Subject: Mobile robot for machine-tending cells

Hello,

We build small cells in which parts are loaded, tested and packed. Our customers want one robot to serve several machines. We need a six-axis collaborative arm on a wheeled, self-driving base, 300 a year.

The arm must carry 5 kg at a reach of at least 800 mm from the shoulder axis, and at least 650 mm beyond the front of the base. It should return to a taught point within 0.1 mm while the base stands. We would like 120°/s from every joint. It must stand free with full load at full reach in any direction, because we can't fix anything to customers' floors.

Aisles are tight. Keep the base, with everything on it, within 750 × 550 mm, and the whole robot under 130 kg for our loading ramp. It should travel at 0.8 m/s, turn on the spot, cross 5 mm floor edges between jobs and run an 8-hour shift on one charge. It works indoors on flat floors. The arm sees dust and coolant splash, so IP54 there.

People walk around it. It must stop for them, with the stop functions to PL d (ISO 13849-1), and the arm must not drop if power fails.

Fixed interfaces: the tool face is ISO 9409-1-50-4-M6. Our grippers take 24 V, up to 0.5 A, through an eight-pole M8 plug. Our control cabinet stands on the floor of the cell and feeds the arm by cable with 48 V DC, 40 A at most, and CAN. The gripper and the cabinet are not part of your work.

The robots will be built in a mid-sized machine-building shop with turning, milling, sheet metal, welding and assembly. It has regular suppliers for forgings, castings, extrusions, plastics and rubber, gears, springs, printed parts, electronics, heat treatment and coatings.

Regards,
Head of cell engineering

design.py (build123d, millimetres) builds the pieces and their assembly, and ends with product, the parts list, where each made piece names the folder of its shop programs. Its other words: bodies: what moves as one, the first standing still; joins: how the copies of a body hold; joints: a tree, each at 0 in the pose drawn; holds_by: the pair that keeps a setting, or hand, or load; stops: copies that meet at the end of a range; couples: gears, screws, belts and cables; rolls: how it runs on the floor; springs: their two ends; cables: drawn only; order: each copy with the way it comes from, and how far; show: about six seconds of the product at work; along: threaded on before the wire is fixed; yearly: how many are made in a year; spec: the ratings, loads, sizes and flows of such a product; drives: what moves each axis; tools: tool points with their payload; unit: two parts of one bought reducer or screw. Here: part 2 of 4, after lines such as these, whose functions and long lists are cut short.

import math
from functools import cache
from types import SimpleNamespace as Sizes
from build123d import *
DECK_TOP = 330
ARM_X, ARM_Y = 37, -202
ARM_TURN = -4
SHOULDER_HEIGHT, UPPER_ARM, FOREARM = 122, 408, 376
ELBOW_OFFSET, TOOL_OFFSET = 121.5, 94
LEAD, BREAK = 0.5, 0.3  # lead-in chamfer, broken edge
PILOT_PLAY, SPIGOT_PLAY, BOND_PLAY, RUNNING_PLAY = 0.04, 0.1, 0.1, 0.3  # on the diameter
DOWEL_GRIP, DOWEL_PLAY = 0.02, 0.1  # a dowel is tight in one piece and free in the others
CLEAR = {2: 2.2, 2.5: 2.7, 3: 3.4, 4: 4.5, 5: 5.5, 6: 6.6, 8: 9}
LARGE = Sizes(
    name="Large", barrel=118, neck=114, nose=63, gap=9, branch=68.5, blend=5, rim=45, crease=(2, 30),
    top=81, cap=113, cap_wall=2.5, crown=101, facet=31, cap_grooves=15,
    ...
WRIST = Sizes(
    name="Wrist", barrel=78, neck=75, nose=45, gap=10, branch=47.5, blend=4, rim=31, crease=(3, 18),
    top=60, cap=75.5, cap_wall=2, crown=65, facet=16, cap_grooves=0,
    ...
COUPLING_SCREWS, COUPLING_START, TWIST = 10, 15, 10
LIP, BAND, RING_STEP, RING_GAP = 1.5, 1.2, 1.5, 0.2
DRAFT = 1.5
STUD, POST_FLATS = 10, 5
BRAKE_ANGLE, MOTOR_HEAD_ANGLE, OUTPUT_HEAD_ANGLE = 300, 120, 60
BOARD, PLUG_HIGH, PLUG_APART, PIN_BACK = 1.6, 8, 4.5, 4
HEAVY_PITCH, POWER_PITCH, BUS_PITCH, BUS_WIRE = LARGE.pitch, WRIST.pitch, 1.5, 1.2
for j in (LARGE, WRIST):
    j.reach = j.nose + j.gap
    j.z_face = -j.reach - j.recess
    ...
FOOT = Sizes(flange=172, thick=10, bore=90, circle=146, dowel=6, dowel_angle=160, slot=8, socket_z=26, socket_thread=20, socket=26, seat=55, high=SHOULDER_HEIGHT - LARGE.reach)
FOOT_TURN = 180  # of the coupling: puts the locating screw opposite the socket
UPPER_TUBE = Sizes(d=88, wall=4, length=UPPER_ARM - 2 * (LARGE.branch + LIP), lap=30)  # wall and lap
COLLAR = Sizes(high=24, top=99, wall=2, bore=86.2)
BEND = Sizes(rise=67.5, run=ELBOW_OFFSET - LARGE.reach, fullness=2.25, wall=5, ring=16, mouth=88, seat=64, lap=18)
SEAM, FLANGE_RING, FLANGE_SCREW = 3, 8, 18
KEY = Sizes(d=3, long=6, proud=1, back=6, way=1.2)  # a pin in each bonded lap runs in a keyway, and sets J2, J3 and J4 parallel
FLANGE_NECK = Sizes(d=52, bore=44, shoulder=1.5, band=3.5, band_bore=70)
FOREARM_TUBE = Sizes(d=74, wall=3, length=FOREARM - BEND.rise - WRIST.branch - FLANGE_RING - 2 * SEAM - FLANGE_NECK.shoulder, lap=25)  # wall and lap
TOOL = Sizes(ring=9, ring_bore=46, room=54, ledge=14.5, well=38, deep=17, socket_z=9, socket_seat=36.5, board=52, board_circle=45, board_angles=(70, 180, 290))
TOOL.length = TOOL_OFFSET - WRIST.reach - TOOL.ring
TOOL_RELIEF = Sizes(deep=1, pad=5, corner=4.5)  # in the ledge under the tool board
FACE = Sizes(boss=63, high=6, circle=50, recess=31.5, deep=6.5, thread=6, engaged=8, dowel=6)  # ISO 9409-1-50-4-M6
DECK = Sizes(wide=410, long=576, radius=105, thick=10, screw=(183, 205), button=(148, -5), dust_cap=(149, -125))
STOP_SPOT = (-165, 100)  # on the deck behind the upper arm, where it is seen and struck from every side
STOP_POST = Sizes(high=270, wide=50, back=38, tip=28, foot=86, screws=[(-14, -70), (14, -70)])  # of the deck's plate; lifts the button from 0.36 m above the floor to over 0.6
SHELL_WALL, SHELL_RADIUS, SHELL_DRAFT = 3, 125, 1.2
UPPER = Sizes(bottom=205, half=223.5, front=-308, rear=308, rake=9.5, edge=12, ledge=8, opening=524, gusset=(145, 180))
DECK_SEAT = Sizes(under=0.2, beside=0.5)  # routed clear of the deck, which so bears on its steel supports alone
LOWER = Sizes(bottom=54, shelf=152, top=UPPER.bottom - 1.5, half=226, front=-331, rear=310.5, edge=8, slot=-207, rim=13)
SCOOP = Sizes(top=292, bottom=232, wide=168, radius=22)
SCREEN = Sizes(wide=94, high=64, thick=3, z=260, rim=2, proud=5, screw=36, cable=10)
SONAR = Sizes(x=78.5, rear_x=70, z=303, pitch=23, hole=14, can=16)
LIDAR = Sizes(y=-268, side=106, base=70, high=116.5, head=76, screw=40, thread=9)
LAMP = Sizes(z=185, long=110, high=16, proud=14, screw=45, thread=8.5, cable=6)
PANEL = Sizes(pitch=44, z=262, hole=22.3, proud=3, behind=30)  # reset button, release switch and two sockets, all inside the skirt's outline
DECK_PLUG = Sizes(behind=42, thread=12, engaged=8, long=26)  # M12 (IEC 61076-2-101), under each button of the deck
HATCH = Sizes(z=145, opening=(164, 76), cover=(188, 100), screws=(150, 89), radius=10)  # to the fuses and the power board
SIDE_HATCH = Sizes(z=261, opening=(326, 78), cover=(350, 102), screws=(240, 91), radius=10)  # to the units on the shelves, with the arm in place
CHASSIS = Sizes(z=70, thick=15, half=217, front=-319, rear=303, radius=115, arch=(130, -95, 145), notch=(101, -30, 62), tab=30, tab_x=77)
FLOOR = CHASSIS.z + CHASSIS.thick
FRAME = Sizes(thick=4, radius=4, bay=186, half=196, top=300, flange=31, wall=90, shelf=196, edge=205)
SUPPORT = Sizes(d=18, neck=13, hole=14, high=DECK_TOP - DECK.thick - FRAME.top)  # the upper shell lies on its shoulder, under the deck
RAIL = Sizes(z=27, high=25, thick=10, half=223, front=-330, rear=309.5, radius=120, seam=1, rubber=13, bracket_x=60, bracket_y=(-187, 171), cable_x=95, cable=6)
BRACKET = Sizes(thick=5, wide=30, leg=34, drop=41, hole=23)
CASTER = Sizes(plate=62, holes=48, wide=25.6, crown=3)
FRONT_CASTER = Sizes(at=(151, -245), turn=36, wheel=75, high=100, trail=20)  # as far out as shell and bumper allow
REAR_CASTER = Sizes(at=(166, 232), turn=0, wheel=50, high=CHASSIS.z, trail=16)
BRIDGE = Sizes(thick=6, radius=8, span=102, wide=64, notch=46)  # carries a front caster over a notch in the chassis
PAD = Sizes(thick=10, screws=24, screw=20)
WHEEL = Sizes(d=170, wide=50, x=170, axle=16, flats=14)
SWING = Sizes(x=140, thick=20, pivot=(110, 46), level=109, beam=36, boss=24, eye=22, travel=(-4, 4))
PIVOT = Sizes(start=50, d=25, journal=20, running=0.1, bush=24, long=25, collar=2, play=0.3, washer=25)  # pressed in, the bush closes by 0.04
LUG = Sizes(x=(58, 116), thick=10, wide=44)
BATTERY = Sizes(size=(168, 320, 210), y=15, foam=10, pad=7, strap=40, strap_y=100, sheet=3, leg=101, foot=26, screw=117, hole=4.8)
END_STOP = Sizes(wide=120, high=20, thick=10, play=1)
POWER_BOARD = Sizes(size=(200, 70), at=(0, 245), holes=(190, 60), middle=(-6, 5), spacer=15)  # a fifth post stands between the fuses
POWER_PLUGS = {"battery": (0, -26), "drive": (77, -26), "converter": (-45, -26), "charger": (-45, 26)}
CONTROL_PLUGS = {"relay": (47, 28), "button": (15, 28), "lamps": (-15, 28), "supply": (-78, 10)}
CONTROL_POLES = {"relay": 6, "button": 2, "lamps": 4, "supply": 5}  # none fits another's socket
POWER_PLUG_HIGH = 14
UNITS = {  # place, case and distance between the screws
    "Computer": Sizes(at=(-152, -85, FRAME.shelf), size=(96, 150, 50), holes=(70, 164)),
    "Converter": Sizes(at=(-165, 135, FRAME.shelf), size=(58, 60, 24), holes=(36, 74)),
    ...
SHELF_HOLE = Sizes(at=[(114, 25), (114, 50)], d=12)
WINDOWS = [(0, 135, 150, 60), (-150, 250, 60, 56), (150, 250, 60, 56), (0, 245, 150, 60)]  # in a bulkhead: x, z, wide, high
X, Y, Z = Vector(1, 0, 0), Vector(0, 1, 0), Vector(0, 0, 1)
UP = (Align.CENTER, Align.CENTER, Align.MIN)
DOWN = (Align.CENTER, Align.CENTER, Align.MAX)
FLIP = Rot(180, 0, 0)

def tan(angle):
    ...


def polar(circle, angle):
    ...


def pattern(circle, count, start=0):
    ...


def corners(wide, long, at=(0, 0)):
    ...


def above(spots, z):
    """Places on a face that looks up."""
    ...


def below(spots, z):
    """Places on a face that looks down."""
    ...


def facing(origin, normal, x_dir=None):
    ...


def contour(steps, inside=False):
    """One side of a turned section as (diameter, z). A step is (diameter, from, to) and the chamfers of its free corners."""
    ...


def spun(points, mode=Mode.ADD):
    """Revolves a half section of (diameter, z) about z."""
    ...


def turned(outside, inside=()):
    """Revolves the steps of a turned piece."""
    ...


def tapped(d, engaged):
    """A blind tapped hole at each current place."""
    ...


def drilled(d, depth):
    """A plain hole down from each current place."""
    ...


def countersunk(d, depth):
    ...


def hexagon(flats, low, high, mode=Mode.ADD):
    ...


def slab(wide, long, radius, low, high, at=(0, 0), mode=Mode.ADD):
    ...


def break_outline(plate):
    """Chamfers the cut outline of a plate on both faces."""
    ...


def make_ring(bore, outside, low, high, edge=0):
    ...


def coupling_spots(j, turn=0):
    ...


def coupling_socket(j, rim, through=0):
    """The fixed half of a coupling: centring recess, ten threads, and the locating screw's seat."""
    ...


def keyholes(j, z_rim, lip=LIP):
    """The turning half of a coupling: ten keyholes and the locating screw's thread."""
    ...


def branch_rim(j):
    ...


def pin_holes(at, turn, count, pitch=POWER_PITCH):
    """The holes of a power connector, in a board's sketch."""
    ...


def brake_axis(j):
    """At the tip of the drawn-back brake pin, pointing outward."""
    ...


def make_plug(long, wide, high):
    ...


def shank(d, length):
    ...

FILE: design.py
@cache
def make_socket_screw(d, length):
    head, key = {2: (3.8, 1.5), 2.5: (4.5, 2), 3: (5.5, 2.5), 4: (7, 3), 5: (8.5, 4), 6: (10, 5), 8: (13, 6)}[d]
    with BuildPart() as screw:  # ISO 4762
        spun(shank(d, length) + [(d, 0), (head, 0), (head, 0.9 * d), (0.9 * head, d), (0, d)])
        hexagon(key, 0.45 * d, d, Mode.SUBTRACT)
    return screw.part


@cache
def make_set_screw(d, length):
    with BuildPart() as screw:  # ISO 4026
        spun(shank(d, length) + [(d, 0), (0, 0)])
        hexagon(d / 2, -0.4 * length, 0, Mode.SUBTRACT)
    return screw.part


def make_coupling_screw(j, length):
    """Its captive washer bridges the keyhole's slot: tightened to 3.5 N m (M3: 1.5) it bears with 180 MPa."""
    (flats, high), (washer, thick) = {3: (5.5, 2), 4: (7, 2.8)}[j.bolt], j.washer
    with BuildPart() as screw:  # ISO 10644
        spun(shank(j.bolt, length - thick) + [(j.bolt, 0), (washer, 0), (washer, thick), (0, thick)])
        hexagon(flats, thick, thick + high)
    return screw.part


@cache
def make_countersunk_screw(d, length):
    with BuildPart() as screw:  # ISO 10642
        spun(shank(d, length) + [(d, -0.62 * d), (2.24 * d, 0), (0, 0)])
        hexagon(0.65 * d, -0.44 * d, 0, Mode.SUBTRACT)
    return screw.part


@cache
def make_button_screw(d, length):
    head, key = {3: (5.7, 2), 4: (7.6, 2.5), 6: (10.5, 4)}[d]
    with BuildPart() as screw:  # ISO 7380
        with BuildSketch(Plane.XZ):
            with BuildLine():
                Polyline((0.25 * head, 0.55 * d), (0, 0.55 * d), *[(a / 2, z) for a, z in shank(d, length)], (d / 2, 0), (head / 2, 0), (head / 2, 0.08 * d))
                RadiusArc((head / 2, 0.08 * d), (0.25 * head, 0.55 * d), -0.45 * head)
            make_face()
        revolve(axis=Axis.Z)
        hexagon(key, 0.22 * d, 0.55 * d, Mode.SUBTRACT)
    return screw.part


def make_nut(d, flats, high):
    with BuildPart() as nut:
        hexagon(flats, 0, high)
        Hole(d / 2)
    return nut.part


def make_post(length):
    with BuildPart() as post:  # M3 male and female
        spun(shank(3, STUD) + [(3, 0), (0, 0)])
        hexagon(POST_FLATS, 0, length)
        with Locations((0, 0, length)):
            drilled(3, 8)
    return post.part


def make_insert():
    return make_ring(3, 4, -4, 0)


def make_dowel(d, length):
    with BuildPart() as pin:  # ISO 2338
        turned([(d, 0, length, BREAK, BREAK)])
    return pin.part


def ball_groove(bore, outside, wide, play):
    land, floor = (bore + share * (outside - bore) + play for share in (0.32, 0.18))
    return [(land, 0), (land, 0.3 * wide), (floor, 0.35 * wide), (floor, 0.65 * wide), (land, 0.7 * wide), (land, wide)]


def make_inner_ring(bore, outside, wide):
    with BuildPart() as ring:
        spun(ball_groove(bore, outside, wide, 0) + contour([(bore, 0, wide, 0.15, 0.15)], True)[::-1])
    return ring.part


def make_outer_ring(bore, outside, wide):
    with BuildPart() as ring:  # with balls and shields
        spun(contour([(outside, 0, wide, BREAK, BREAK)]) + ball_groove(bore, outside, wide, 0.1)[::-1])
    return ring.part


# ================================================================ foot, upper arm, forearm, tool end
def foot_steps():
    floor = FOOT.high - LARGE.recess
    return ([(FOOT.flange, 0, FOOT.thick, LEAD, 2), (LARGE.neck, FOOT.thick, FOOT.high)], [(FOOT.bore, 0, floor, LEAD, LEAD), (LARGE.spigot, floor, FOOT.high, 0, BREAK)])


def dowel_slot():
    with BuildSketch() as slot:
        with PolarLocations(FOOT.circle / 2, 1, FOOT.dowel_angle + 180):
            SlotOverall(FOOT.slot, FOOT.dowel + PILOT_PLAY)
    return slot.sketch


FOOT_RIM = Pos(0, 0, FOOT.high) * Rot(0, 0, FOOT_TURN)


def make_foot():
    with BuildPart() as foot:
        turned(*foot_steps())
        coupling_socket(LARGE, FOOT_RIM)
        with Locations(above(pattern(FOOT.circle, 4, 45), FOOT.thick)):
            drilled(CLEAR[8], FOOT.thick)
        with Locations(above([polar(FOOT.circle, FOOT.dowel_angle)], FOOT.thick)):  # one dowel in a hole, one in a slot
            drilled(FOOT.dowel + PILOT_PLAY, FOOT.thick)
        extrude(dowel_slot(), FOOT.thick, mode=Mode.SUBTRACT)
        with Locations(facing((FOOT.seat, 0, FOOT.socket_z), X)):
            Cylinder(FOOT.socket / 2 + 0.5, 5, align=UP, mode=Mode.SUBTRACT)
            drilled(FOOT.socket_thread, 15)
    return foot.part


def lap_bore(tube):
    return tube.d - 2 * tube.wall + 1


def key_place(bore, z):
    """The outer end of the pin in a lap for that bore."""
    return facing((bore / 2 + KEY.proud, 0, z), X)


def key_holes(*places):
    with Locations(*places):
        drilled(KEY.d - DOWEL_GRIP, KEY.long + 2)


TUBE_KEY = key_place(lap_bore(UPPER_TUBE), LIP + KEY.back)
SLEEVE_KEYS = [key_place(BEND.seat, -KEY.back), key_place(lap_bore(FOREARM_TUBE), SEAM + KEY.back)]
FLANGE_KEY = key_place(lap_bore(FOREARM_TUBE), FLANGE_RING + SEAM + FLANGE_NECK.shoulder + KEY.back)


def tube_flange_steps():
    lap, top = lap_bore(UPPER_TUBE), LIP + UPPER_TUBE.lap
    return ([(LARGE.spigot - SPIGOT_PLAY, -LARGE.recess, LIP, LEAD, BREAK), (lap - BOND_PLAY, LIP, top, 0, 1)], [(lap - 11, -LARGE.recess, top, 1, 1)])


def make_tube_flange():
    with BuildPart() as flange:
        turned(*tube_flange_steps())
        keyholes(LARGE, 0)
        key_holes(TUBE_KEY)
    return flange.part


def tube_steps(tube):
    """Drawn tube, faced to length and bored true at both ends for the bonded laps."""
    bore, seat = tube.d - 2 * tube.wall, tube.lap + 1
    return ([(tube.d, 0, tube.length, BREAK, BREAK)], [(bore + 1, 0, seat, LEAD), (bore, seat, tube.length - seat), (bore + 1, tube.length - seat, tube.length, 0, LEAD)])


def make_tube(tube):
    """One keyway runs right through, so that both ends line up."""
    with BuildPart() as link:
        turned(*tube_steps(tube))
        Box(lap_bore(tube) / 2 + KEY.way, KEY.d + PILOT_PLAY, tube.length, align=(Align.MIN, Align.CENTER, Align.MIN), mode=Mode.SUBTRACT)
    return link.part


def collar_body(inset):
    foot, top = (LARGE.neck / 2 + 0.3 - inset, LIP), (COLLAR.top / 2 - inset / 2, COLLAR.high - 1.5 * inset)
    with BuildPart() as dome:
        with BuildSketch(Plane.XZ):
            with BuildLine():
                Polyline(top, (0, top[1]), (0, 0), (foot[0], 0), foot)
                RadiusArc(foot, top, -2.2 * COLLAR.high)
            make_face()
            fillet(vertices().sort_by(Axis.X)[-3], 3 - inset)
        revolve(axis=Axis.Z)
    return dome.part


def make_collar():
    with BuildPart() as collar:
        add(collar_body(0))
        add(collar_body(COLLAR.wall), mode=Mode.SUBTRACT)
        Hole(COLLAR.bore / 2)
    return collar.part


def bend_body(inset):
    """Circles that fan about the inner corner, from the elbow's output to the forearm."""
    big, small = LARGE.neck / 2, FOREARM_TUBE.d / 2
    with BuildPart() as horn:
        for angle in range(0, 91, 15):
            c, s = polar(2, angle)
            swell = (abs(c) ** BEND.fullness + s ** BEND.fullness) ** (-1 / BEND.fullness)
            outer = Vector((BEND.run + small) * s * swell, 0, BEND.rise - (BEND.rise + big) * c * swell)
            inner = Vector((BEND.run - small) * s, 0, BEND.rise - (BEND.rise - big) * c)
            with BuildSketch(Plane((outer + inner) / 2, x_dir=inner - outer, z_dir=Y.cross(inner - outer))):
                Circle((outer - inner).length / 2 - inset)
        loft()
    return horn.part


BEND_RIM = facing((0, 0, 0), -X, Z)


def bend_room(seat):
    with BuildPart() as room:
        add(bend_body(BEND.wall))
        split(bisect_by=Plane.YZ.offset(BEND.ring))
        split(bisect_by=Plane.XY.offset(BEND.rise - BEND.lap), keep=Keep.BOTTOM)
        with Locations(BEND_RIM):
            Cylinder(BEND.mouth / 2, BEND.ring + 2, align=DOWN)
        with Locations((BEND.run, 0, BEND.rise)):
            Cylinder(seat / 2, BEND.lap + 2, align=DOWN)
    return room.part


def bend_keyway():
    with BuildSketch() as keyway:
        with Locations((BEND.seat / 2 + KEY.proud - KEY.d, 0)):
            SlotCenterToCenter(2 * KEY.d, KEY.d + PILOT_PLAY)
    return keyway.sketch


def make_elbow_bend():
    with BuildPart() as bend:
        add(bend_body(0))
        add(bend_room(BEND.seat), mode=Mode.SUBTRACT)
        coupling_socket(LARGE, BEND_RIM)
        with Locations((BEND.run, 0, BEND.rise)):
            Cone(BEND.seat / 2, BEND.seat / 2 + LEAD, LEAD, align=DOWN, mode=Mode.SUBTRACT)
        extrude(Pos(BEND.run, 0, BEND.rise) * bend_keyway(), -KEY.back - KEY.d, mode=Mode.SUBTRACT)
    return bend.part


FOREARM_LAP = lap_bore(FOREARM_TUBE) - BOND_PLAY


def elbow_sleeve_steps():
    top = SEAM + FOREARM_TUBE.lap
    return ([(BEND.seat - BOND_PLAY, -BEND.lap, 0, 1), (FOREARM_TUBE.d, 0, SEAM), (FOREARM_LAP, SEAM, top, 0, 1)], [(BEND.seat - 8, -BEND.lap, top, 1, 1)])


def make_elbow_sleeve():
    with BuildPart() as sleeve:
        turned(*elbow_sleeve_steps())
        key_holes(*SLEEVE_KEYS)
    return sleeve.part


SCREW_GROOVE = (FLANGE_NECK.d, FLANGE_RING, FLANGE_RING + SEAM)


def forearm_flange_steps():
    groove, shoulder = FLANGE_RING + SEAM / 2, FLANGE_RING + SEAM + FLANGE_NECK.shoulder
    top = shoulder + FOREARM_TUBE.lap
    return ([(WRIST.spigot - SPIGOT_PLAY, -WRIST.recess, 0.2, LEAD), (WRIST.neck, 0.2, groove), (FOREARM_TUBE.d, groove, shoulder), (FOREARM_LAP, shoulder, top, 0, 1)],
            [(FLANGE_NECK.bore, -WRIST.recess, shoulder + 4, 1, 1), (BEND.seat - 4, shoulder + 4, top, 0, 1)])


def make_forearm_flange():
    """A keyhole coupling whose screw heads lie in a groove under the narrow band."""
    root, low, high = SCREW_GROOVE
    with BuildPart() as flange:
        turned(*forearm_flange_steps())
        add(make_ring(root, WRIST.neck + 1, low, high), mode=Mode.SUBTRACT)
        keyholes(WRIST, 0, FLANGE_RING)
        key_holes(FLANGE_KEY)
    return flange.part


def make_forearm_band():
    with BuildPart() as band:  # squeezed between the groove's walls
        turned([(WRIST.neck, 0, FLANGE_NECK.band, 0, BREAK)], [(FLANGE_NECK.band_bore, 0, FLANGE_NECK.band)])
    return band.part


def tool_ring_steps():
    low = -TOOL.ring - LIP
    return ([(TOOL.room - PILOT_PLAY, low, -TOOL.ring, BREAK), (WRIST.neck, -TOOL.ring, 0, BREAK)],
            [(TOOL.ring_bore, low, -WRIST.recess, BREAK, LEAD), (WRIST.spigot, -WRIST.recess, 0, 0, BREAK)])


TOOL_SCREWS = coupling_spots(WRIST, 180 / COUPLING_SCREWS)
TOOL_BOARD_SCREWS = [polar(TOOL.board_circle, angle) for angle in TOOL.board_angles]
TOOL_SOCKET = facing((-TOOL.socket_seat, 0, -TOOL.socket_z), -X)


def make_tool_ring():
    with BuildPart() as ring:
        turned(*tool_ring_steps())
        coupling_socket(WRIST, Pos(), through=TOOL.ring - WRIST.recess)
        with Locations(above(TOOL_SCREWS, -WRIST.recess)):
            countersunk(2.5, TOOL.ring - WRIST.recess)
    return ring.part


def tool_body_steps():
    face, step = -TOOL.length, FACE.high - TOOL.length
    return ([(FACE.boss, face, step, LEAD), (WRIST.neck, step, 0, 1.5, BREAK)],
            [(FACE.recess, face, face + FACE.deep, LEAD), (0, face + FACE.deep, -TOOL.deep), (TOOL.well, -TOOL.deep, -TOOL.ledge), (TOOL.room, -TOOL.ledge, 0, 0, LEAD)])


TOOL_TURN = COUPLING_START  # puts the socket midway between two screws
TOOL_BODY_SCREWS = coupling_spots(WRIST, 180 / COUPLING_SCREWS - TOOL_TURN)
TOOL_POCKETS = coupling_spots(WRIST, -TOOL_TURN)  # for the tips of the coupling screws


def tool_relief():
    """It keeps the board's tracks and vias off the metal, and leaves a pad round each screw."""
    with BuildSketch() as relief:
        Circle(TOOL.board / 2 - TOOL_RELIEF.corner)
        with Locations(TOOL_BOARD_SCREWS):
            Circle(TOOL_RELIEF.pad / 2 + TOOL_RELIEF.corner, mode=Mode.SUBTRACT)
        offset(amount=TOOL_RELIEF.corner)
    return relief.sketch


def make_tool_body():
    with BuildPart() as body:
        turned(*tool_body_steps())
        with BuildSketch(Plane.XY.offset(-TOOL.ledge)):
            add(tool_relief())
        extrude(amount=-TOOL_RELIEF.deep, mode=Mode.SUBTRACT)
        with Locations(above(TOOL_BODY_SCREWS, 0)):
            tapped(2.5, 5)
        with Locations(above(TOOL_POCKETS, 0)):
            drilled(CLEAR[WRIST.bolt], LIP)
        with Locations(above(TOOL_BOARD_SCREWS, -TOOL.ledge)):
            tapped(2, 5 - BOARD)
        with Locations(below(pattern(FACE.circle, 4, 45), -TOOL.length)):
            tapped(FACE.thread, FACE.engaged)
        with Locations(below([polar(FACE.circle, 180)], -TOOL.length)):
            drilled(FACE.dowel, FACE.dowel)
        with Locations(TOOL_SOCKET):
            Cylinder(6, 3, align=UP, mode=Mode.SUBTRACT)
            drilled(8, 10.5)
    return body.part


def make_tool_board():
    with BuildPart() as board:
        with BuildSketch():
            Circle(TOOL.board / 2)
            with Locations(TOOL_BOARD_SCREWS):
                Circle(CLEAR[2] / 2, mode=Mode.SUBTRACT)
            pin_holes((0, -PLUG_APART), 0, 2)
        extrude(amount=BOARD)
    return board.part


def make_tool_socket():
    with BuildPart() as socket:  # M8, eight pins, IEC 61076-2-104
        turned([(8, -9, 9, LEAD, LEAD)])
        hexagon(10, 0, 2)
    return socket.part


def make_socket_cap():
    with BuildPart() as cap:
        turned([(11, 2, 14, BREAK, 1)], [(8, 2, 10)] + [(0, 10, 14)])
        with Locations((0, 0, 3)), PolarLocations(5.7, 16):
            Cylinder(0.5, 9.5, align=UP, mode=Mode.SUBTRACT)
    return cap.part


def make_foot_socket():
    with BuildPart() as socket:
        turned([(FOOT.socket_thread, -11, 0, 1), (FOOT.socket, 0, 28, 0, LEAD), (22, 28, 38, 0, LEAD)])
    return socket.part


def make_arm_plug():
    with BuildPart() as plug:  # coupling nut, shell and cable clamp
        turned([(29, 28, 44, 1, 1), (22, 44, 50), (24, 50, 70, LEAD, 1), (19, 70, 92, 0, 2)], [(22, 28, 39), (0, 39, 92)])
        with Locations((0, 0, 30)), PolarLocations(15, 18):
            Cylinder(1.2, 12, align=UP, mode=Mode.SUBTRACT)
        slab(10, 33, 3, 76, 88)
        with Locations((0, 0, 92)):
            drilled(11, 12)
        with Locations([facing((5, side * 12.5, 82), X) for side in (-1, 1)]):
            Cylinder(2.8, 2.2, align=UP)
    return plug.part


def make_plug_boot():
    with BuildPart() as boot:
        spun([(0, 80), (11, 80), (11, 92), (13, 92), (11, 135), (0, 135)])
    return boot.part


def make_dust_cap():
    with BuildPart() as cap:
        hexagon(26, 0, 10)
        fillet(cap.edges().filter_by(Axis.Z), 4)
        Cylinder(11, 8, align=UP, mode=Mode.SUBTRACT)
        turned([(6, 10, 12, 0, LEAD)])
    return cap.part


# ================================================================ shells and deck
def plan(z, half, front, rear, radius):
    with BuildSketch(Plane.XY.offset(z)) as outline:
        with Locations((0, (front + rear) / 2)):
            RectangleRounded(2 * half, rear - front, radius)
    return outline.sketch


def upper_plan(z, inset):
    grow = (DECK_TOP - z) * tan(SHELL_DRAFT) - inset
    front = UPPER.front - (DECK_TOP - z) * tan(UPPER.rake) + inset / math.cos(math.radians(UPPER.rake))
    return plan(z, UPPER.half + grow, front, UPPER.rear + grow, SHELL_RADIUS - inset)


def lower_plan(z, inset):
    grow = (UPPER.bottom - z) * tan(SHELL_DRAFT) - inset
    return plan(z, LOWER.half + grow, LOWER.front - grow, LOWER.rear + grow, SHELL_RADIUS - 2 + grow)


def deck_plan(z, grow):
    return plan(z, DECK.wide / 2 + grow, -DECK.long / 2 - grow, DECK.long / 2 + grow, DECK.radius + grow)


def on_front(x, z):
    """On the upper shell's raked front, looking out."""
    return facing((x, UPPER.front - (DECK_TOP - z) * tan(UPPER.rake), z), (0, -1, tan(UPPER.rake)), X)


def on_rear(x, z):
    return facing((x, UPPER.rear + (DECK_TOP - z) * tan(SHELL_DRAFT), z), (0, 1, tan(SHELL_DRAFT)), -X)


def on_side(side, z):
    return facing((side * (UPPER.half + (DECK_TOP - z) * tan(SHELL_DRAFT)), 0, z), (side, 0, tan(SHELL_DRAFT)), side * Y)


def on_scoop(x, z):
    """On the floor of the display's recess."""
    return facing((x, on_front(0, SCOOP.top).position.Y - (SCOOP.top - z) * tan(DRAFT), z), (0, -1, tan(DRAFT)), X)


def on_lower(way, along, z):
    """On the flat of the lower shell that looks that way."""
    out = (LOWER.half if way.X else LOWER.rear if way.Y > 0 else -LOWER.front) + (UPPER.bottom - z) * tan(SHELL_DRAFT)
    across = Z.cross(way)
    return facing(way * out + across * along + Z * z, way + Z * tan(SHELL_DRAFT), across)


INSIDE = Pos(0, 0, -SHELL_WALL) * FLIP
SONARS = [on_front(side * SONAR.x, SONAR.z) for side in (-1, 1)]
REAR_SONARS = [on_rear(side * SONAR.rear_x, SONAR.z) for side in (-1, 1)]  # for backing
SCREEN_SCREWS = [on_scoop(side * SCREEN.screw, SCREEN.z - 14) for side in (-1, 1)]
SCREEN_CABLE = on_scoop(0, SCREEN.z)
PANEL_PLACES = RESET_PLACE, RELEASE_PLACE, LOOP_PLACE, CHARGE_PLACE = [on_rear((1.5 - k) * PANEL.pitch, PANEL.z) for k in range(4)]
SKIRT_SCREWS = [on_lower(way, side * CHASSIS.tab_x, FLOOR - 5) for way in (-Y, Y) for side in (-1, 1)]
LAMPS = [on_lower(way, 0, LAMP.z) for way in (-X, X)]
LAMP_SCREWS = [lamp * Pos(side * LAMP.screw, 0) for lamp in LAMPS for side in (-1, 1)]
HATCH_PLACE = on_lower(Y, 0, HATCH.z)
HATCH_SCREWS = [HATCH_PLACE * place for place in above(corners(*HATCH.screws), 0)]
SIDE_HATCHES = [on_side(side, SIDE_HATCH.z) for side in (-1, 1)]
SIDE_HATCH_SCREWS = [hatch * place for hatch in SIDE_HATCHES for place in above(corners(*SIDE_HATCH.screws), 0)]
DECK_SCREWS = corners(*(2 * v for v in DECK.screw))
UPPER_HOLES = ([(place * Pos(side * SONAR.pitch / 2, 0), SONAR.hole) for place in SONARS + REAR_SONARS for side in (-1, 1)] + [(place, CLEAR[3]) for place in SCREEN_SCREWS]
               + [(SCREEN_CABLE, SCREEN.cable)] + [(place, PANEL.hole) for place in PANEL_PLACES] + [(place, 4) for place in SIDE_HATCH_SCREWS]
               + [(place, SUPPORT.hole) for place in above(DECK_SCREWS, DECK_TOP - DECK.thick)])
LOWER_HOLES = [(place, 4) for place in SKIRT_SCREWS + HATCH_SCREWS] + [(place, CLEAR[3]) for place in LAMP_SCREWS] + [(place, LAMP.cable) for place in LAMPS]


@cache
def upper_body(inset):
    """The upper shell as a solid; inset by the wall it is the form that the sheet is drawn over."""
    with BuildPart() as scoop:
        with BuildSketch(Plane(on_scoop(0, SCOOP.top)).offset(-inset)):
            grow = inset * tan(22.5)
            RectangleRounded(SCOOP.wide + 2 * grow, 2 * (SCOOP.top - SCOOP.bottom + grow), SCOOP.radius + grow)
        extrude(amount=25, taper=-45)
        fillet(scoop.faces().sort_by(Axis.Y)[-1].edges(), 8 + inset)
    with BuildPart() as well:
        extrude(deck_plan(DECK_TOP - DECK.thick - inset, 1 + inset), 2 * DECK.thick, taper=-3)
        fillet(well.faces().sort_by(Axis.Z)[0].edges(), 0.8 + inset)
    with BuildPart() as hood:
        loft([upper_plan(UPPER.bottom, inset), upper_plan(DECK_TOP - inset, inset)], ruled=True)
        fillet(hood.faces().sort_by(Axis.Z)[-1].edges(), UPPER.edge - inset)
        add(well.part, mode=Mode.SUBTRACT)
        fillet(hood.faces().filter_by(Axis.Z).sort_by(Axis.Z)[-1].inner_wires()[0].edges(), 4.5 - inset)
        add(scoop.part, mode=Mode.SUBTRACT)
    return hood.part


def upper_opening():
    """It leaves a gusset in each corner, for the deck supports."""
    with BuildSketch() as opening:
        Rectangle(DECK.wide - 2 * UPPER.ledge, 2 * UPPER.gusset[1])
        Rectangle(2 * UPPER.gusset[0], UPPER.opening)
        fillet(opening.vertices(), 10)
    return opening.sketch


def side_opening():
    with BuildSketch(Plane.YZ) as opening:
        with Locations((0, SIDE_HATCH.z)):
            RectangleRounded(*SIDE_HATCH.opening, SIDE_HATCH.radius)
    return opening.sketch


def make_upper_shell():
    with BuildPart() as shell:
        add(upper_body(0))
        add(upper_body(SHELL_WALL), mode=Mode.SUBTRACT)
        extrude(deck_plan(DECK_TOP - DECK.thick - DECK_SEAT.under, DECK_SEAT.beside), DECK.thick, mode=Mode.SUBTRACT)
        extrude(upper_opening(), DECK_TOP, mode=Mode.SUBTRACT)
        extrude(side_opening(), DECK.wide, both=True, mode=Mode.SUBTRACT)
        for place, d in UPPER_HOLES:
            with Locations(place):
                Hole(d / 2, SHELL_WALL + 1)
    return shell.part


@cache
def lower_body(inset):
    """The lower shell as a solid, stepped down at the front for the lidar's slot."""
    with BuildPart() as slot:
        with BuildSketch(Plane.YZ) as side:
            wall, floor = LOWER.slot + inset, LOWER.shelf - inset
            Polygon((2 * LOWER.front, floor), (wall, floor), (wall + 80 * tan(3), floor + 80), (2 * LOWER.front, floor + 80), align=None)
            fillet(side.vertices().sort_by(Axis.X)[-2], 4 + inset)
        extrude(amount=DECK.wide, both=True)
    with BuildPart() as tub:
        extrude(lower_plan(LOWER.bottom, inset), LOWER.top - inset - LOWER.bottom, taper=SHELL_DRAFT)
        add(slot.part, mode=Mode.SUBTRACT)
        fillet([e for e in tub.edges(Select.NEW) if e.center().Z < LOWER.top - inset - 1], LOWER.edge - inset)
        fillet(tub.faces().sort_by(Axis.Z)[-1].edges(), 5 - inset)
    return tub.part


def lower_opening():
    with BuildSketch() as opening:
        add(Pos(0, 0, -UPPER.bottom) * lower_plan(UPPER.bottom, LOWER.rim))
        with Locations((0, LOWER.slot + LOWER.rim)):
            Rectangle(2 * DECK.wide, DECK.long, align=(Align.CENTER, Align.MAX), mode=Mode.SUBTRACT)
        fillet(opening.vertices().group_by(Axis.Y)[0], 6)
    return opening.sketch


def lidar_opening():
    with BuildSketch() as opening:
        with Locations((0, LIDAR.y)):
            RectangleRounded(LIDAR.side + 2, LIDAR.side + 2, 9)
    return opening.sketch


def hatch_opening():
    with BuildSketch(Plane.XZ) as opening:
        with Locations((0, HATCH.z)):
            RectangleRounded(*HATCH.opening, HATCH.radius)
    return opening.sketch


def make_hatch(sizes):
    with BuildPart() as hatch:
        with BuildSketch():
            RectangleRounded(*sizes.cover, sizes.radius)
            with Locations(corners(*sizes.screws)):
                Circle(CLEAR[3] / 2 + 0.1, mode=Mode.SUBTRACT)
        extrude(amount=SHELL_WALL)
    return hatch.part


def make_lower_shell():
    with BuildPart() as shell:
        add(lower_body(0))
        add(lower_body(SHELL_WALL), mode=Mode.SUBTRACT)
        extrude(lower_opening(), DECK_TOP, mode=Mode.SUBTRACT)
        extrude(lidar_opening(), DECK_TOP, mode=Mode.SUBTRACT)
        extrude(hatch_opening(), DECK.long, dir=Y, mode=Mode.SUBTRACT)
        for place, d in LOWER_HOLES:
            with Locations(place):
                Hole(d / 2, SHELL_WALL + 1)
    return shell.part


def make_slot_roof():
    with BuildPart() as roof:
        top = UPPER.bottom + SHELL_WALL
        extrude(Pos(0, 0, -top) * upper_plan(top, SHELL_WALL + 0.05), SHELL_WALL)
        split(bisect_by=Plane.XZ.offset(-LOWER.slot))
    return roof.part


SCREEN_PLACE = on_front(0, SCREEN.z) * Pos(0, 0, SCREEN.proud)


def make_display_bezel():
    local = SCREEN_PLACE.inverse()
    with BuildPart() as bezel:
        slab(SCREEN.wide + 2 * SCREEN.rim, SCREEN.high + 2 * SCREEN.rim, 2, -20, 0)
        add(Pos(0, 0, 0.02) * local * upper_body(0), mode=Mode.SUBTRACT)
        Box(SCREEN.wide + 0.5, SCREEN.high + 0.5, SCREEN.thick, align=DOWN, mode=Mode.SUBTRACT)
        with Locations(local * SCREEN_CABLE):
            Hole(SCREEN.cable / 2)
        with Locations([local * place * FLIP for place in SCREEN_SCREWS]):  # for heat-set inserts
            drilled(4, 6.5)
    return bezel.part


FOOT_BOLTS = [(ARM_X + x, ARM_Y + y) for x, y in pattern(FOOT.circle, 4, 45)]
FOOT_DOWELS = [(ARM_X + x, ARM_Y + y) for x, y in pattern(FOOT.circle, 2, FOOT.dowel_angle)]
POST_SCREWS = [(STOP_SPOT[0] + x, STOP_SPOT[1] + y) for x, y in STOP_POST.screws]


def deck_blank():
    with BuildSketch() as blank:
        add(deck_plan(0, 0))
        with Locations(DECK.button, STOP_SPOT):
            Circle(PANEL.hole / 2, mode=Mode.SUBTRACT)
    return blank.sketch


def make_deck():
    with BuildPart() as deck:
        extrude(deck_blank(), DECK.thick)
        break_outline(deck)
        for spots, d in ((DECK_SCREWS, CLEAR[6]), (FOOT_BOLTS, 8), (POST_SCREWS, 6), (FOOT_DOWELS, FOOT.dowel - 0.02)):
            with Locations(above(spots, DECK.thick)):
                Hole(d / 2)
    return deck.part


def make_stop_post():
    """A bar bent twice: its foot points to the arm, and the button's plug hangs in the open behind it."""
    t, high, tip, foot = DECK.thick, STOP_POST.high, STOP_POST.tip, -STOP_POST.foot
    far, near = -STOP_POST.back - t / 2, -STOP_POST.back + t / 2
    with BuildPart() as post:
        with BuildSketch(Plane.YZ.offset(-STOP_POST.wide / 2)) as section:
            Polygon((foot, 0), (near, 0), (near, high - t), (tip, high - t), (tip, high), (far, high), (far, t), (foot, t), align=None)
            for corner, radius in (((near, 0), 2 * t), ((far, t), t), ((near, high - t), t), ((far, high), 2 * t)):
                fillet(section.vertices().sort_by_distance((*corner, 0))[0], radius)
        extrude(amount=STOP_POST.wide)
        upright = post.edges().filter_by(Axis.Z).sort_by(Axis.Y)
        fillet([*upright[:2], *upright[-2:]], 8)
        with Locations(above([(0, 0)], high)):
            drilled(PANEL.hole, t)
        with Locations(above(STOP_POST.screws, t)):
            drilled(CLEAR[6], t)
    return post.part


# ================================================================ frame
CASTER_KINDS = [FRONT_CASTER] * 2 + [REAR_CASTER] * 2
CASTERS = [(side * kind.at[0], kind.at[1]) for kind, side in zip(CASTER_KINDS, (-1, 1) * 2)]
CASTER_PLATES = [Pos(x, y) * Rot(0, 0, -math.copysign(kind.turn, x)) for kind, (x, y) in zip(CASTER_KINDS, CASTERS)]

CASTER_HOLES = corners(CASTER.holes, CASTER.holes)
CASTER_SCREWS = [plate * place for kind, plate in zip(CASTER_KINDS, CASTER_PLATES) for place in below(CASTER_HOLES, kind.high - 3)]
LIDAR_SCREWS = corners(2 * LIDAR.screw, LIDAR.screw, (0, LIDAR.y))
POWER_BOARD_HOLES = corners(*POWER_BOARD.holes) + [POWER_BOARD.middle]
POWER_BOARD_SCREWS = [(x + POWER_BOARD.at[0], y + POWER_BOARD.at[1]) for x, y in POWER_BOARD_HOLES]
BRACKETS = ([Pos(side * RAIL.bracket_x, y, CHASSIS.z) * Rot(0, 0, turn) for y, turn in ((RAIL.front, 90), (RAIL.rear, -90)) for side in (-1, 1)]
            + [Pos(side * RAIL.half, y, CHASSIS.z) * Rot(0, 0, 90 + side * 90) for y in RAIL.bracket_y for side in (-1, 1)])
BRACKET_SCREWS = [tuple((place * Pos(BRACKET.hole, 0)).position)[:2] for place in BRACKETS]
RAIL_SCREW = facing((BRACKET.thick, 0, RAIL.z + RAIL.high / 2 - CHASSIS.z), X)
TAB_THREADS = [place * Pos(0, 0, -SHELL_WALL) for place in SKIRT_SCREWS]


def rocker_stops():
    """The edges that end a rocker's travel: how far aft the chassis reaches under its beam, and how high the bulkhead is cut out over it."""
    (y, z), slope = SWING.pivot, tan(SWING.travel[1])
    under, over = (z + (SWING.level + side * SWING.beam / 2 - z) * math.hypot(1, slope) for side in (-1, 1))
    return y + (under - FLOOR) / slope, over + (FRAME.bay + FRAME.thick - y) * slope


def unit_screws(name):
    return corners(*UNITS[name].holes, UNITS[name].at)


def chassis_blank():
    front, rear = ((on_lower(way, 0, FLOOR) * INSIDE).position.Y for way in (-Y, Y))
    with BuildSketch() as blank:
        add(plan(0, CHASSIS.half, CHASSIS.front, CHASSIS.rear, CHASSIS.radius))
        with Locations([(side * CHASSIS.tab_x, (front + rear) / 2) for side in (-1, 1)]):
            RectangleRounded(CHASSIS.tab, rear - front, 5)
        for x, start, end in (CHASSIS.arch, CHASSIS.notch):  # for wheel and rocker, and for the cables
            with Locations([(side * (x + 100), (start + end) / 2) for side in (-1, 1)]):
                RectangleRounded(200, end - start, 8, mode=Mode.SUBTRACT)
        with Locations([plate * Pos(side * (100 - BRIDGE.notch), 0) for side, plate in zip((-1, 1), CASTER_PLATES)]):  # for the front casters
            RectangleRounded(200, BRIDGE.span + RUNNING_PLAY, 8, mode=Mode.SUBTRACT)
        with Locations([(side * (CHASSIS.arch[0] + 100), rocker_stops()[0] + 100) for side in (-1, 1)]):  # for the rear casters
            RectangleRounded(200, 200, 4, mode=Mode.SUBTRACT)
    return blank.sketch


CHASSIS_THREADS = [(below(BRACKET_SCREWS, CHASSIS.z), 5, 7), (above(POWER_BOARD_SCREWS, FLOOR), 3, STUD)]  # places, thread, length engaged


def make_chassis_plate():
    with BuildPart() as plate:
        extrude(Pos(0, 0, CHASSIS.z) * chassis_blank(), CHASSIS.thick)
        break_outline(plate)
        with Locations(above(LIDAR_SCREWS, FLOOR)):
            Hole(CLEAR[5] / 2)
        for places, d, engaged in CHASSIS_THREADS:
            with Locations(places):
                tapped(d, engaged)
        with Locations(TAB_THREADS):
            tapped(3, 8 - SHELL_WALL)
    return plate.part


def angle_section(plane, corner, leg, drop, thick, radius):
    """Sheet bent once: from its outer corner one leg runs along the plane's x and the other hangs down."""
    with BuildSketch(plane) as section:
        with Locations(corner):
            Polygon((0, 0), (0, -drop), (thick, -drop), (thick, -thick), (leg, -thick), (leg, 0), align=None)
        fillet(section.vertices().sort_by_distance((*corner, 0))[1], radius)
        fillet(section.vertices().sort_by_distance((*corner, 0))[0], radius + thick)
    return section.sketch


def make_caster_bridge():
    """A channel whose legs are welded to the flanks of the chassis's notch."""
    t = BRIDGE.thick
    leg, top = (BRIDGE.span - t) / 2, FRONT_CASTER.high + t / 2
    with BuildPart() as bridge:
        with BuildSketch(Plane.YZ):
            with BuildLine():
                FilletPolyline((-leg, CHASSIS.z), (-leg, top), (leg, top), (leg, CHASSIS.z), radius=BRIDGE.radius + t / 2)
            trace(line_width=t)
        extrude(amount=BRIDGE.wide / 2, both=True)
        with Locations(above(CASTER_HOLES, FRONT_CASTER.high + t)):
            drilled(6, t)
    return bridge.part


def rocker_notch():
    """About a bulkhead's lower corner."""
    with BuildSketch() as notch:
        RectangleRounded(2 * (FRAME.half - CHASSIS.arch[0]), 2 * (rocker_stops()[1] - FLOOR), 6)
    return notch.sketch


def make_bulkhead():
    with BuildPart() as bulkhead:
        extrude(angle_section(Plane.YZ, (FRAME.bay, FRAME.top), FRAME.flange, FRAME.top - FLOOR, FRAME.thick, FRAME.radius), FRAME.half, both=True)
        with BuildSketch(Plane.XZ):
            for x, z, wide, high in WINDOWS:
                with Locations((x, z)):
                    RectangleRounded(wide, high, 12)
            with Locations((-FRAME.half, FLOOR), (FRAME.half, FLOOR)):
                add(rocker_notch())
        extrude(amount=-DECK.long, mode=Mode.SUBTRACT)
    return bulkhead.part


def shelf_threads(side):
    """M4, for the units on that side and the battery's strap; x is measured outward."""
    return [(side * x, y) for name in UNITS for x, y in unit_screws(name) if side * x > 0] + [(BATTERY.screw, BATTERY.strap_y)]


def side_wall(threads):
    with BuildPart() as wall:
        extrude(angle_section(Plane.XZ, (FRAME.wall, FRAME.shelf), FRAME.edge - FRAME.wall, FRAME.shelf - FLOOR, FRAME.thick, FRAME.radius), FRAME.bay, both=True)
        for spots, d in ((threads, 4), (SHELF_HOLE.at, SHELF_HOLE.d)):
            with Locations(above(spots, FRAME.shelf)):
                drilled(d, FRAME.thick)
    return wall.part


def make_right_wall():
    return side_wall(shelf_threads(1))


def make_left_wall():
    with BuildPart() as wall:
        mirror(side_wall(shelf_threads(-1)), Plane.YZ)
    return wall.part


def deck_support_steps():
    shoulder = SUPPORT.high - SHELL_WALL
    return [(SUPPORT.d, 0, shoulder, LEAD), (SUPPORT.neck, shoulder, SUPPORT.high, 0, LEAD)], [(6, 0, SUPPORT.high)]


def make_deck_support():
    with BuildPart() as support:
        turned(*deck_support_steps())
    return support.part


PIVOT_END = SWING.x + PIVOT.long - PIVOT.collar + PIVOT.play


def pivot_shaft_steps():
    shoulder = SWING.x - PIVOT.collar
    return [(PIVOT.d, PIVOT.start, shoulder, LEAD, BREAK), (PIVOT.journal - PIVOT.running, shoulder, PIVOT_END, 0, LEAD)], []


def make_pivot_shaft():
    """A stub, welded into two lugs under the chassis."""
    with BuildPart() as shaft:
        turned(*pivot_shaft_steps())
        with Locations((0, 0, PIVOT_END)):
            tapped(6, 10)
    return shaft.part


def make_pivot_lug():
    with BuildPart() as lug:
        with BuildSketch():
            Circle(LUG.wide / 2)
            Rectangle(LUG.wide, CHASSIS.z - SWING.pivot[1], align=(Align.CENTER, Align.MIN))
            Circle(PIVOT.d / 2 + 0.1, mode=Mode.SUBTRACT)
        extrude(amount=LUG.thick)
    return lug.part


def swing_arm_blank():
    """Drawn in the side view: x runs aft and y up."""
    axle, heel, sole = WHEEL.d / 2, REAR_CASTER.at[1], CHASSIS.z + PAD.thick
    low, high = SWING.level - SWING.beam / 2, SWING.level + SWING.beam / 2
    (y, z), eye = SWING.pivot, SWING.eye
    with BuildSketch() as blank:
        Polygon((-SWING.boss, axle - SWING.boss), (SWING.boss, axle - SWING.boss), (y - eye, z - eye), (y + eye, z - eye), (y + eye, low),
                (heel - PAD.screws - 4, low), (heel - PAD.screws, sole), (heel + PAD.screws, sole), (heel + PAD.screws, SWING.level), (heel - PAD.screws, high),
                (y, high), (-SWING.boss, axle + SWING.boss), align=None)
        fillet(vertices(), 5)
        with BuildSketch(mode=Mode.SUBTRACT):
            with Locations((0, axle)):
                Circle(WHEEL.axle / 2 + 0.1)
                Rectangle(2 * WHEEL.axle, WHEEL.flats + 0.2, mode=Mode.INTERSECT)
    return blank.sketch


SWING_X = SWING.x + SWING.thick / 2
PAD_SCREWS = [(SWING_X - REAR_CASTER.at[0], side * PAD.screws / 2) for side in (-1, 1)]
SWING_THREADS = [facing((REAR_CASTER.at[1] + y, CHASSIS.z + PAD.thick, SWING.thick / 2), -Y) for _, y in PAD_SCREWS]


def make_swing_arm():
    with BuildPart() as arm:
        extrude(swing_arm_blank(), SWING.thick)
        with Locations(above([SWING.pivot], SWING.thick)):
            Hole(PIVOT.bush / 2)
        with Locations(SWING_THREADS):
            tapped(6, PAD.screw - PAD.thick)
    return arm.part


def caster_pad_blank():
    with BuildSketch() as blank:
        RectangleRounded(CASTER.plate, CASTER.plate, 6)
    return blank.sketch


def make_caster_pad():
    with BuildPart() as pad:
        extrude(caster_pad_blank(), PAD.thick)
        with Locations(below(CASTER_HOLES, 0)):
            drilled(6, PAD.thick)
        with Locations(below(PAD_SCREWS, 0)):
            countersunk(6, PAD.thick)
    return pad.part


def make_battery_stop():
    with BuildPart() as stop:  # welded on the sides away from the battery
        with BuildSketch() as outline:
            Rectangle(END_STOP.wide, END_STOP.high, align=(Align.CENTER, Align.MIN))
            fillet(outline.vertices().group_by(Axis.Y)[-1], 5)
        extrude(amount=END_STOP.thick)
    return stop.part


STRAP_HIGH = FLOOR + BATTERY.size[2] + BATTERY.pad - FRAME.shelf


def make_battery_strap():
    t, leg = BATTERY.sheet, BATTERY.leg + BATTERY.sheet / 2
    with BuildPart() as strap:
        with BuildSketch(Plane.XZ):
            with BuildLine():
                half = [(leg + BATTERY.foot, t / 2), (leg, t / 2), (leg, STRAP_HIGH + t / 2)]
                FilletPolyline(*half, *[(-x, z) for x, z in half[::-1]], radius=1.5 * t)
            trace(line_width=t)
        extrude(amount=BATTERY.strap / 2, both=True)
        with Locations(above([(-BATTERY.screw, 0), (BATTERY.screw, 0)], t)):
            drilled(BATTERY.hole, t)
    return strap.part


def make_power_board():
    with BuildPart() as board:
        with BuildSketch():
            RectangleRounded(*POWER_BOARD.size, 3)
            with Locations(POWER_BOARD_HOLES):
                Circle(1.6, mode=Mode.SUBTRACT)
            for at in POWER_PLUGS.values():
                pin_holes(at, 0, 2, HEAVY_PITCH)
            for name, at in CONTROL_PLUGS.items():
                pin_holes(at, 0, CONTROL_POLES[name])
        extrude(amount=BOARD)
    return board.part


def make_control_plug(name):
    return make_plug(CONTROL_POLES[name] * POWER_PITCH + 1, 7, POWER_PLUG_HIGH)


def make_rail_bracket():
    with BuildPart() as bracket:
        extrude(angle_section(Plane.XZ, (0, 0), BRACKET.leg, BRACKET.drop, BRACKET.thick, BRACKET.thick), BRACKET.wide / 2, both=True)
        with Locations(Pos(BRACKET.hole, 0), RAIL_SCREW):
            drilled(CLEAR[5], BRACKET.thick)
    return bracket.part


# ================================================================ bumper
def bumper_path(out):
    """Right round the base; the ends meet in the middle of the back."""
    half, front, rear, z = RAIL.half + out, RAIL.front - out, RAIL.rear + out, RAIL.z + RAIL.high / 2
    with BuildLine() as path:
        FilletPolyline((RAIL.seam, rear, z), (half, rear, z), (half, front, z), (-half, front, z), (-half, rear, z), (-RAIL.seam, rear, z), radius=RAIL.radius + out)
    return path.wire(), Plane((RAIL.seam, rear, z), x_dir=Y, z_dir=X)


RAIL_CABLE = facing((RAIL.cable_x, RAIL.front, RAIL.z + RAIL.high / 2), Y)


def make_bumper_rail():
    path, start = bumper_path(RAIL.thick / 2)
    with BuildPart() as rail:
        with BuildSketch(start):
            Rectangle(RAIL.thick, RAIL.high)
        sweep(path=path)
        with Locations([place * RAIL_SCREW for place in BRACKETS]):
            drilled(5, BRACKET.thick + RAIL.thick)
        with Locations(RAIL_CABLE):
            drilled(RAIL.cable, RAIL.thick)
    return rail.part


def make_safety_edge():
    path, start = bumper_path(RAIL.thick + RAIL.rubber / 2)
    with BuildPart() as edge:
        with BuildSketch(start) as section:
            with Locations((0, -2)):
                Rectangle(RAIL.rubber, RAIL.high + 2)
            fillet(section.vertices().group_by(Axis.X)[-1], 9)
        sweep(path=path)
    return edge.part


# ================================================================ bought units of the base
def make_pivot_bush():
    with BuildPart() as bush:
        end = PIVOT.long - PIVOT.collar
        turned([(PIVOT.bush + 4, -PIVOT.collar, 0), (PIVOT.bush + 0.05, 0, end, 0, LEAD)], [(PIVOT.journal, -PIVOT.collar, end, LEAD, BREAK)])
    return bush.part


def make_wheel_stator():
    """Along z from the swing arm's outer face."""
    inner = WHEEL.x - SWING.x - SWING.thick
    with BuildPart() as stator:
        turned([(WHEEL.axle, -SWING.thick - 10, 0, 1), (25, 0, inner + 8), (110, inner + 8, inner + WHEEL.wide - 8)])
        with Locations([(0, side * (WHEEL.flats / 2 + 2), 0) for side in (-1, 1)]):
            Box(WHEEL.axle, 4, 30, align=DOWN, mode=Mode.SUBTRACT)
    return stator.part


def make_wheel_hub():
    with BuildPart() as hub:
        turned([(130, 0, WHEEL.wide, 3, 3)], [(25.1, 0, 7.9), (111, 7.9, WHEEL.wide - 7.9), (0, WHEEL.wide - 7.9, WHEEL.wide)])
    return hub.part


def make_tyre():
    with BuildPart() as tyre:
        add(make_ring(130, WHEEL.d, 3, WHEEL.wide - 3))
        fillet(tyre.edges().filter_by(GeomType.CIRCLE).group_by(SortBy.RADIUS)[-1], 10)
    return tyre.part


def make_caster_plate(kind):
    top = kind.high
    with BuildPart() as plate:
        slab(CASTER.plate, CASTER.plate, 6, top - 3, top)
        turned([(22, top - 16, top - 13), (14, top - 13, top - 9), (38, top - 9, top - 3)])
        with Locations(above(CASTER_HOLES, top)):
            drilled(CLEAR[6], 3)
    return plate.part


def caster_axle(kind):
    return facing((0, kind.trail, kind.wheel / 2), X)


def make_caster_fork(kind):
    crown, axle = kind.high - 12.95, kind.wheel / 2
    with BuildPart() as fork:
        add(make_ring(14.1, 44, crown, crown + 3.9))
        for x in (-16, 13):
            with BuildSketch(Plane.YZ.offset(x)):
                Polygon((-14, crown), (kind.trail - 7, axle - 5), (kind.trail + 7, axle - 5), (kind.trail + 7, axle + 8), (14, crown), align=None)
            extrude(amount=3)
        with Locations(caster_axle(kind)):
            Cylinder(4, 35)
    return fork.part


def make_caster_wheel(kind):
    half, edge = CASTER.wide / 2, kind.wheel / 2 - CASTER.crown
    with BuildPart() as wheel:  # crowned, so that it swivels lightly
        with BuildSketch(Plane.XZ):
            with BuildLine():
                Polyline((edge, half), (4.05, half), (4.05, -half), (edge, -half))
                ThreePointArc((edge, -half), (kind.wheel / 2, 0), (edge, half))
            make_face()
        revolve(axis=Axis.Z)
    return wheel.part


def make_lidar_body():
    with BuildPart() as body:
        slab(LIDAR.side, LIDAR.side, 8, 0, LIDAR.base)
        chamfer(body.faces().sort_by(Axis.Z)[-1].edges(), 1.5)
        turned([(LIDAR.head + 16, LIDAR.base, LIDAR.base + 4, 0, 2)])
        with Locations(below(corners(2 * LIDAR.screw, LIDAR.screw), 0)):
            drilled(5, LIDAR.thread)
    return body.part


def make_lidar_head():
    with BuildPart() as head:
        turned([(LIDAR.head, LIDAR.base + 4, LIDAR.high, 0, 3)])
    return head.part


def make_display():
    with BuildPart() as display:
        Box(SCREEN.wide, SCREEN.high, SCREEN.thick, align=DOWN)
    return display.part


def make_sonar():
    with BuildPart() as sonar:
        with Locations([(side * SONAR.pitch / 2, 0) for side in (-1, 1)]):
            Cylinder(SONAR.can / 2, 12, align=UP)
            Cylinder(SONAR.hole / 2 - 0.5, 1, align=UP, mode=Mode.SUBTRACT)
        slab(44, 19, 2, 12, 16)
    return sonar.part


def make_side_lamp():
    with BuildPart() as lamp:
        slab(LAMP.long, LAMP.high, 6, 0, LAMP.proud)
        fillet(lamp.faces().sort_by(Axis.Z)[-1].edges(), 4)
        with Locations(below([(-LAMP.screw, 0), (LAMP.screw, 0)], 0)):
            drilled(3, LAMP.thread)
    return lamp.part


def make_panel_part(well, deep, keyhole=False):
    """A flush button, switch or socket for a 22.3 panel hole (IEC 60947-5-1), with a well in its face."""
    with BuildPart() as part:
        turned([(19, -PANEL.behind, -18, 1), (22, -18, 0, LEAD), (28, 0, PANEL.proud, 0, 1)])
        with Locations((0, 0, PANEL.proud)):
            drilled(well, deep)
            if keyhole:
                Box(2, 8, 12, align=DOWN, mode=Mode.SUBTRACT)
    return part.part


def make_deck_button(head):
    """For the same hole, with a socket at its back; head: its steps over the deck."""
    back = -DECK_PLUG.behind
    with BuildPart() as button:
        turned([(DECK_PLUG.thread, back - DECK_PLUG.engaged, back, LEAD), (19, back, -18, 1), (22, -18, 0, LEAD), *head])
    return button.part


def make_deck_plug():
    with BuildPart() as plug:
        turned([(11, -DECK_PLUG.long, -12, 2), (15, -12, 0, LEAD, LEAD)])
        drilled(DECK_PLUG.thread, DECK_PLUG.engaged + 1)
    return plug.part


def make_battery():
    wide, long, high = BATTERY.size
    with BuildPart() as battery:
        slab(wide, long, 8, 0, high)
        with Locations((0, long / 2, 160)):
            Box(36, 16, 18)
    return battery.part


def make_battery_pad():
    with BuildPart() as pad:  # squeezed by three tenths
        slab(BATTERY.size[0] - 20, BATTERY.strap, 3, 0, BATTERY.foam)
    return pad.part


def make_unit(name):
    """A cased unit on its mounting flange, ribbed on top."""
    (wide, long, high), holes = UNITS[name].size, UNITS[name].holes
    with BuildPart() as unit:
        slab(wide, holes[1] + 10, 3, 0, 2)
        slab(wide, long, 3, 2, high)
        with Locations((0, 0, high)), GridLocations(8, 1, wide // 8 - 1, 1):
            Box(4, long, high / 10, align=DOWN, mode=Mode.SUBTRACT)
        with Locations(above(corners(*holes), 2)):
            drilled(CLEAR[4], 2)
    return unit.part


# ================================================================ where everything stands
ARM = Pos(ARM_X, ARM_Y, DECK_TOP) * Rot(0, 0, ARM_TURN)
UPPER_X = -LARGE.branch - LARGE.reach
FORE_X = UPPER_X + ELBOW_OFFSET
WRIST_OFFSET = WRIST.branch + WRIST.reach
ELBOW_Z = SHOULDER_HEIGHT + UPPER_ARM
WRIST_Z = ELBOW_Z + FOREARM


def module(number, j, origin, branch, cap, housing, output):
    return Sizes(name=f"J{number}", j=j, index=(number - 1) % 3, place=ARM * facing(origin, cap, branch), housing=housing, output=output,
                 rotor=f"J{number} rotor", star=f"J{number} star", brake=f"J{number} brake")


MODULES = J1, J2, J3, J4, J5, J6 = (
    module(1, LARGE, (0, 0, SHOULDER_HEIGHT), -X, Z, "shoulder", "base"),
    module(2, LARGE, (UPPER_X, 0, SHOULDER_HEIGHT), Z, -X, "upper arm", "shoulder"),
    module(3, LARGE, (UPPER_X, 0, ELBOW_Z), -Z, -X, "upper arm", "forearm"),
    module(4, WRIST, (FORE_X, 0, WRIST_Z), -Z, X, "forearm", "wrist 1"),
    module(5, WRIST, (FORE_X - WRIST_OFFSET, 0, WRIST_Z), X, -Z, "wrist 1", "wrist 2"),
    module(6, WRIST, (FORE_X - WRIST_OFFSET, 0, WRIST_Z + WRIST_OFFSET), -Z, X, "wrist 2", "tool end"),
)
for m in MODULES:
    m.branch = m.place * branch_rim(m.j)
    m.pin = m.place * Rot(0, 0, BRAKE_ANGLE) * Pos(0, 0, m.j.z_deck) * brake_axis(m.j)
FOOT_PLACE = Pos(ARM_X, ARM_Y, DECK_TOP)
PLUG_PLACE = FOOT_PLACE * facing((FOOT.seat, 0, FOOT.socket_z), X, Z)
BEND_PLACE = ARM * Pos(UPPER_X + LARGE.reach, 0, ELBOW_Z)
SLEEVE_PLACE = BEND_PLACE * Pos(BEND.run, 0, BEND.rise)
KEYS = [J2.branch * TUBE_KEY, J3.branch * TUBE_KEY, *[SLEEVE_PLACE * key for key in SLEEVE_KEYS], J4.branch * FLANGE_KEY]
TOOL_PLACE = J6.place * Pos(0, 0, -WRIST.reach - TOOL.ring)
TOOL_BOARD_TOP = TOOL_PLACE * Pos(0, 0, BOARD - TOOL.ledge)
TOOL_PLUG_X = -13
J1.socket = FOOT_PLACE * FOOT_RIM
J2.socket, J3.socket, J4.socket, J5.socket = J1.branch, BEND_PLACE * BEND_RIM, J5.branch, J6.branch
J6.socket = TOOL_PLACE * Pos(0, 0, TOOL.ring) * Rot(0, 0, -TOOL_TURN)
for m in MODULES:
    m.out = m.socket * Pos(0, 0, m.j.reach)

SIDES = (-1, 1)
PADS = [Pos(*at, CHASSIS.z) * Rot(0, 0, turn) for at, turn in zip(CASTERS[2:], (180, 0))]
END_STOPS = [facing((0, BATTERY.y + s * (BATTERY.size[1] / 2 + END_STOP.play), FLOOR), s * Y, -s * X) for s in SIDES]
POWER_BOARD_PLACE = Pos(*POWER_BOARD.at, FLOOR + POWER_BOARD.spacer)
PLUG_PLACES = {name: POWER_BOARD_PLACE * Pos(*at, BOARD) * Rot(0, 0, 90) for name, at in {**POWER_PLUGS, **CONTROL_PLUGS}.items()}
DECK_BUTTONS = STOP_PLACE, BUTTON_PLACE = Pos(*STOP_SPOT, DECK_TOP + STOP_POST.high), Pos(*DECK.button, DECK_TOP)


def outboard(x, y, z):
    """The left and the right place on an axis across the base, looking out."""
    return [facing((s * x, y, z), s * X, Y) for s in SIDES]
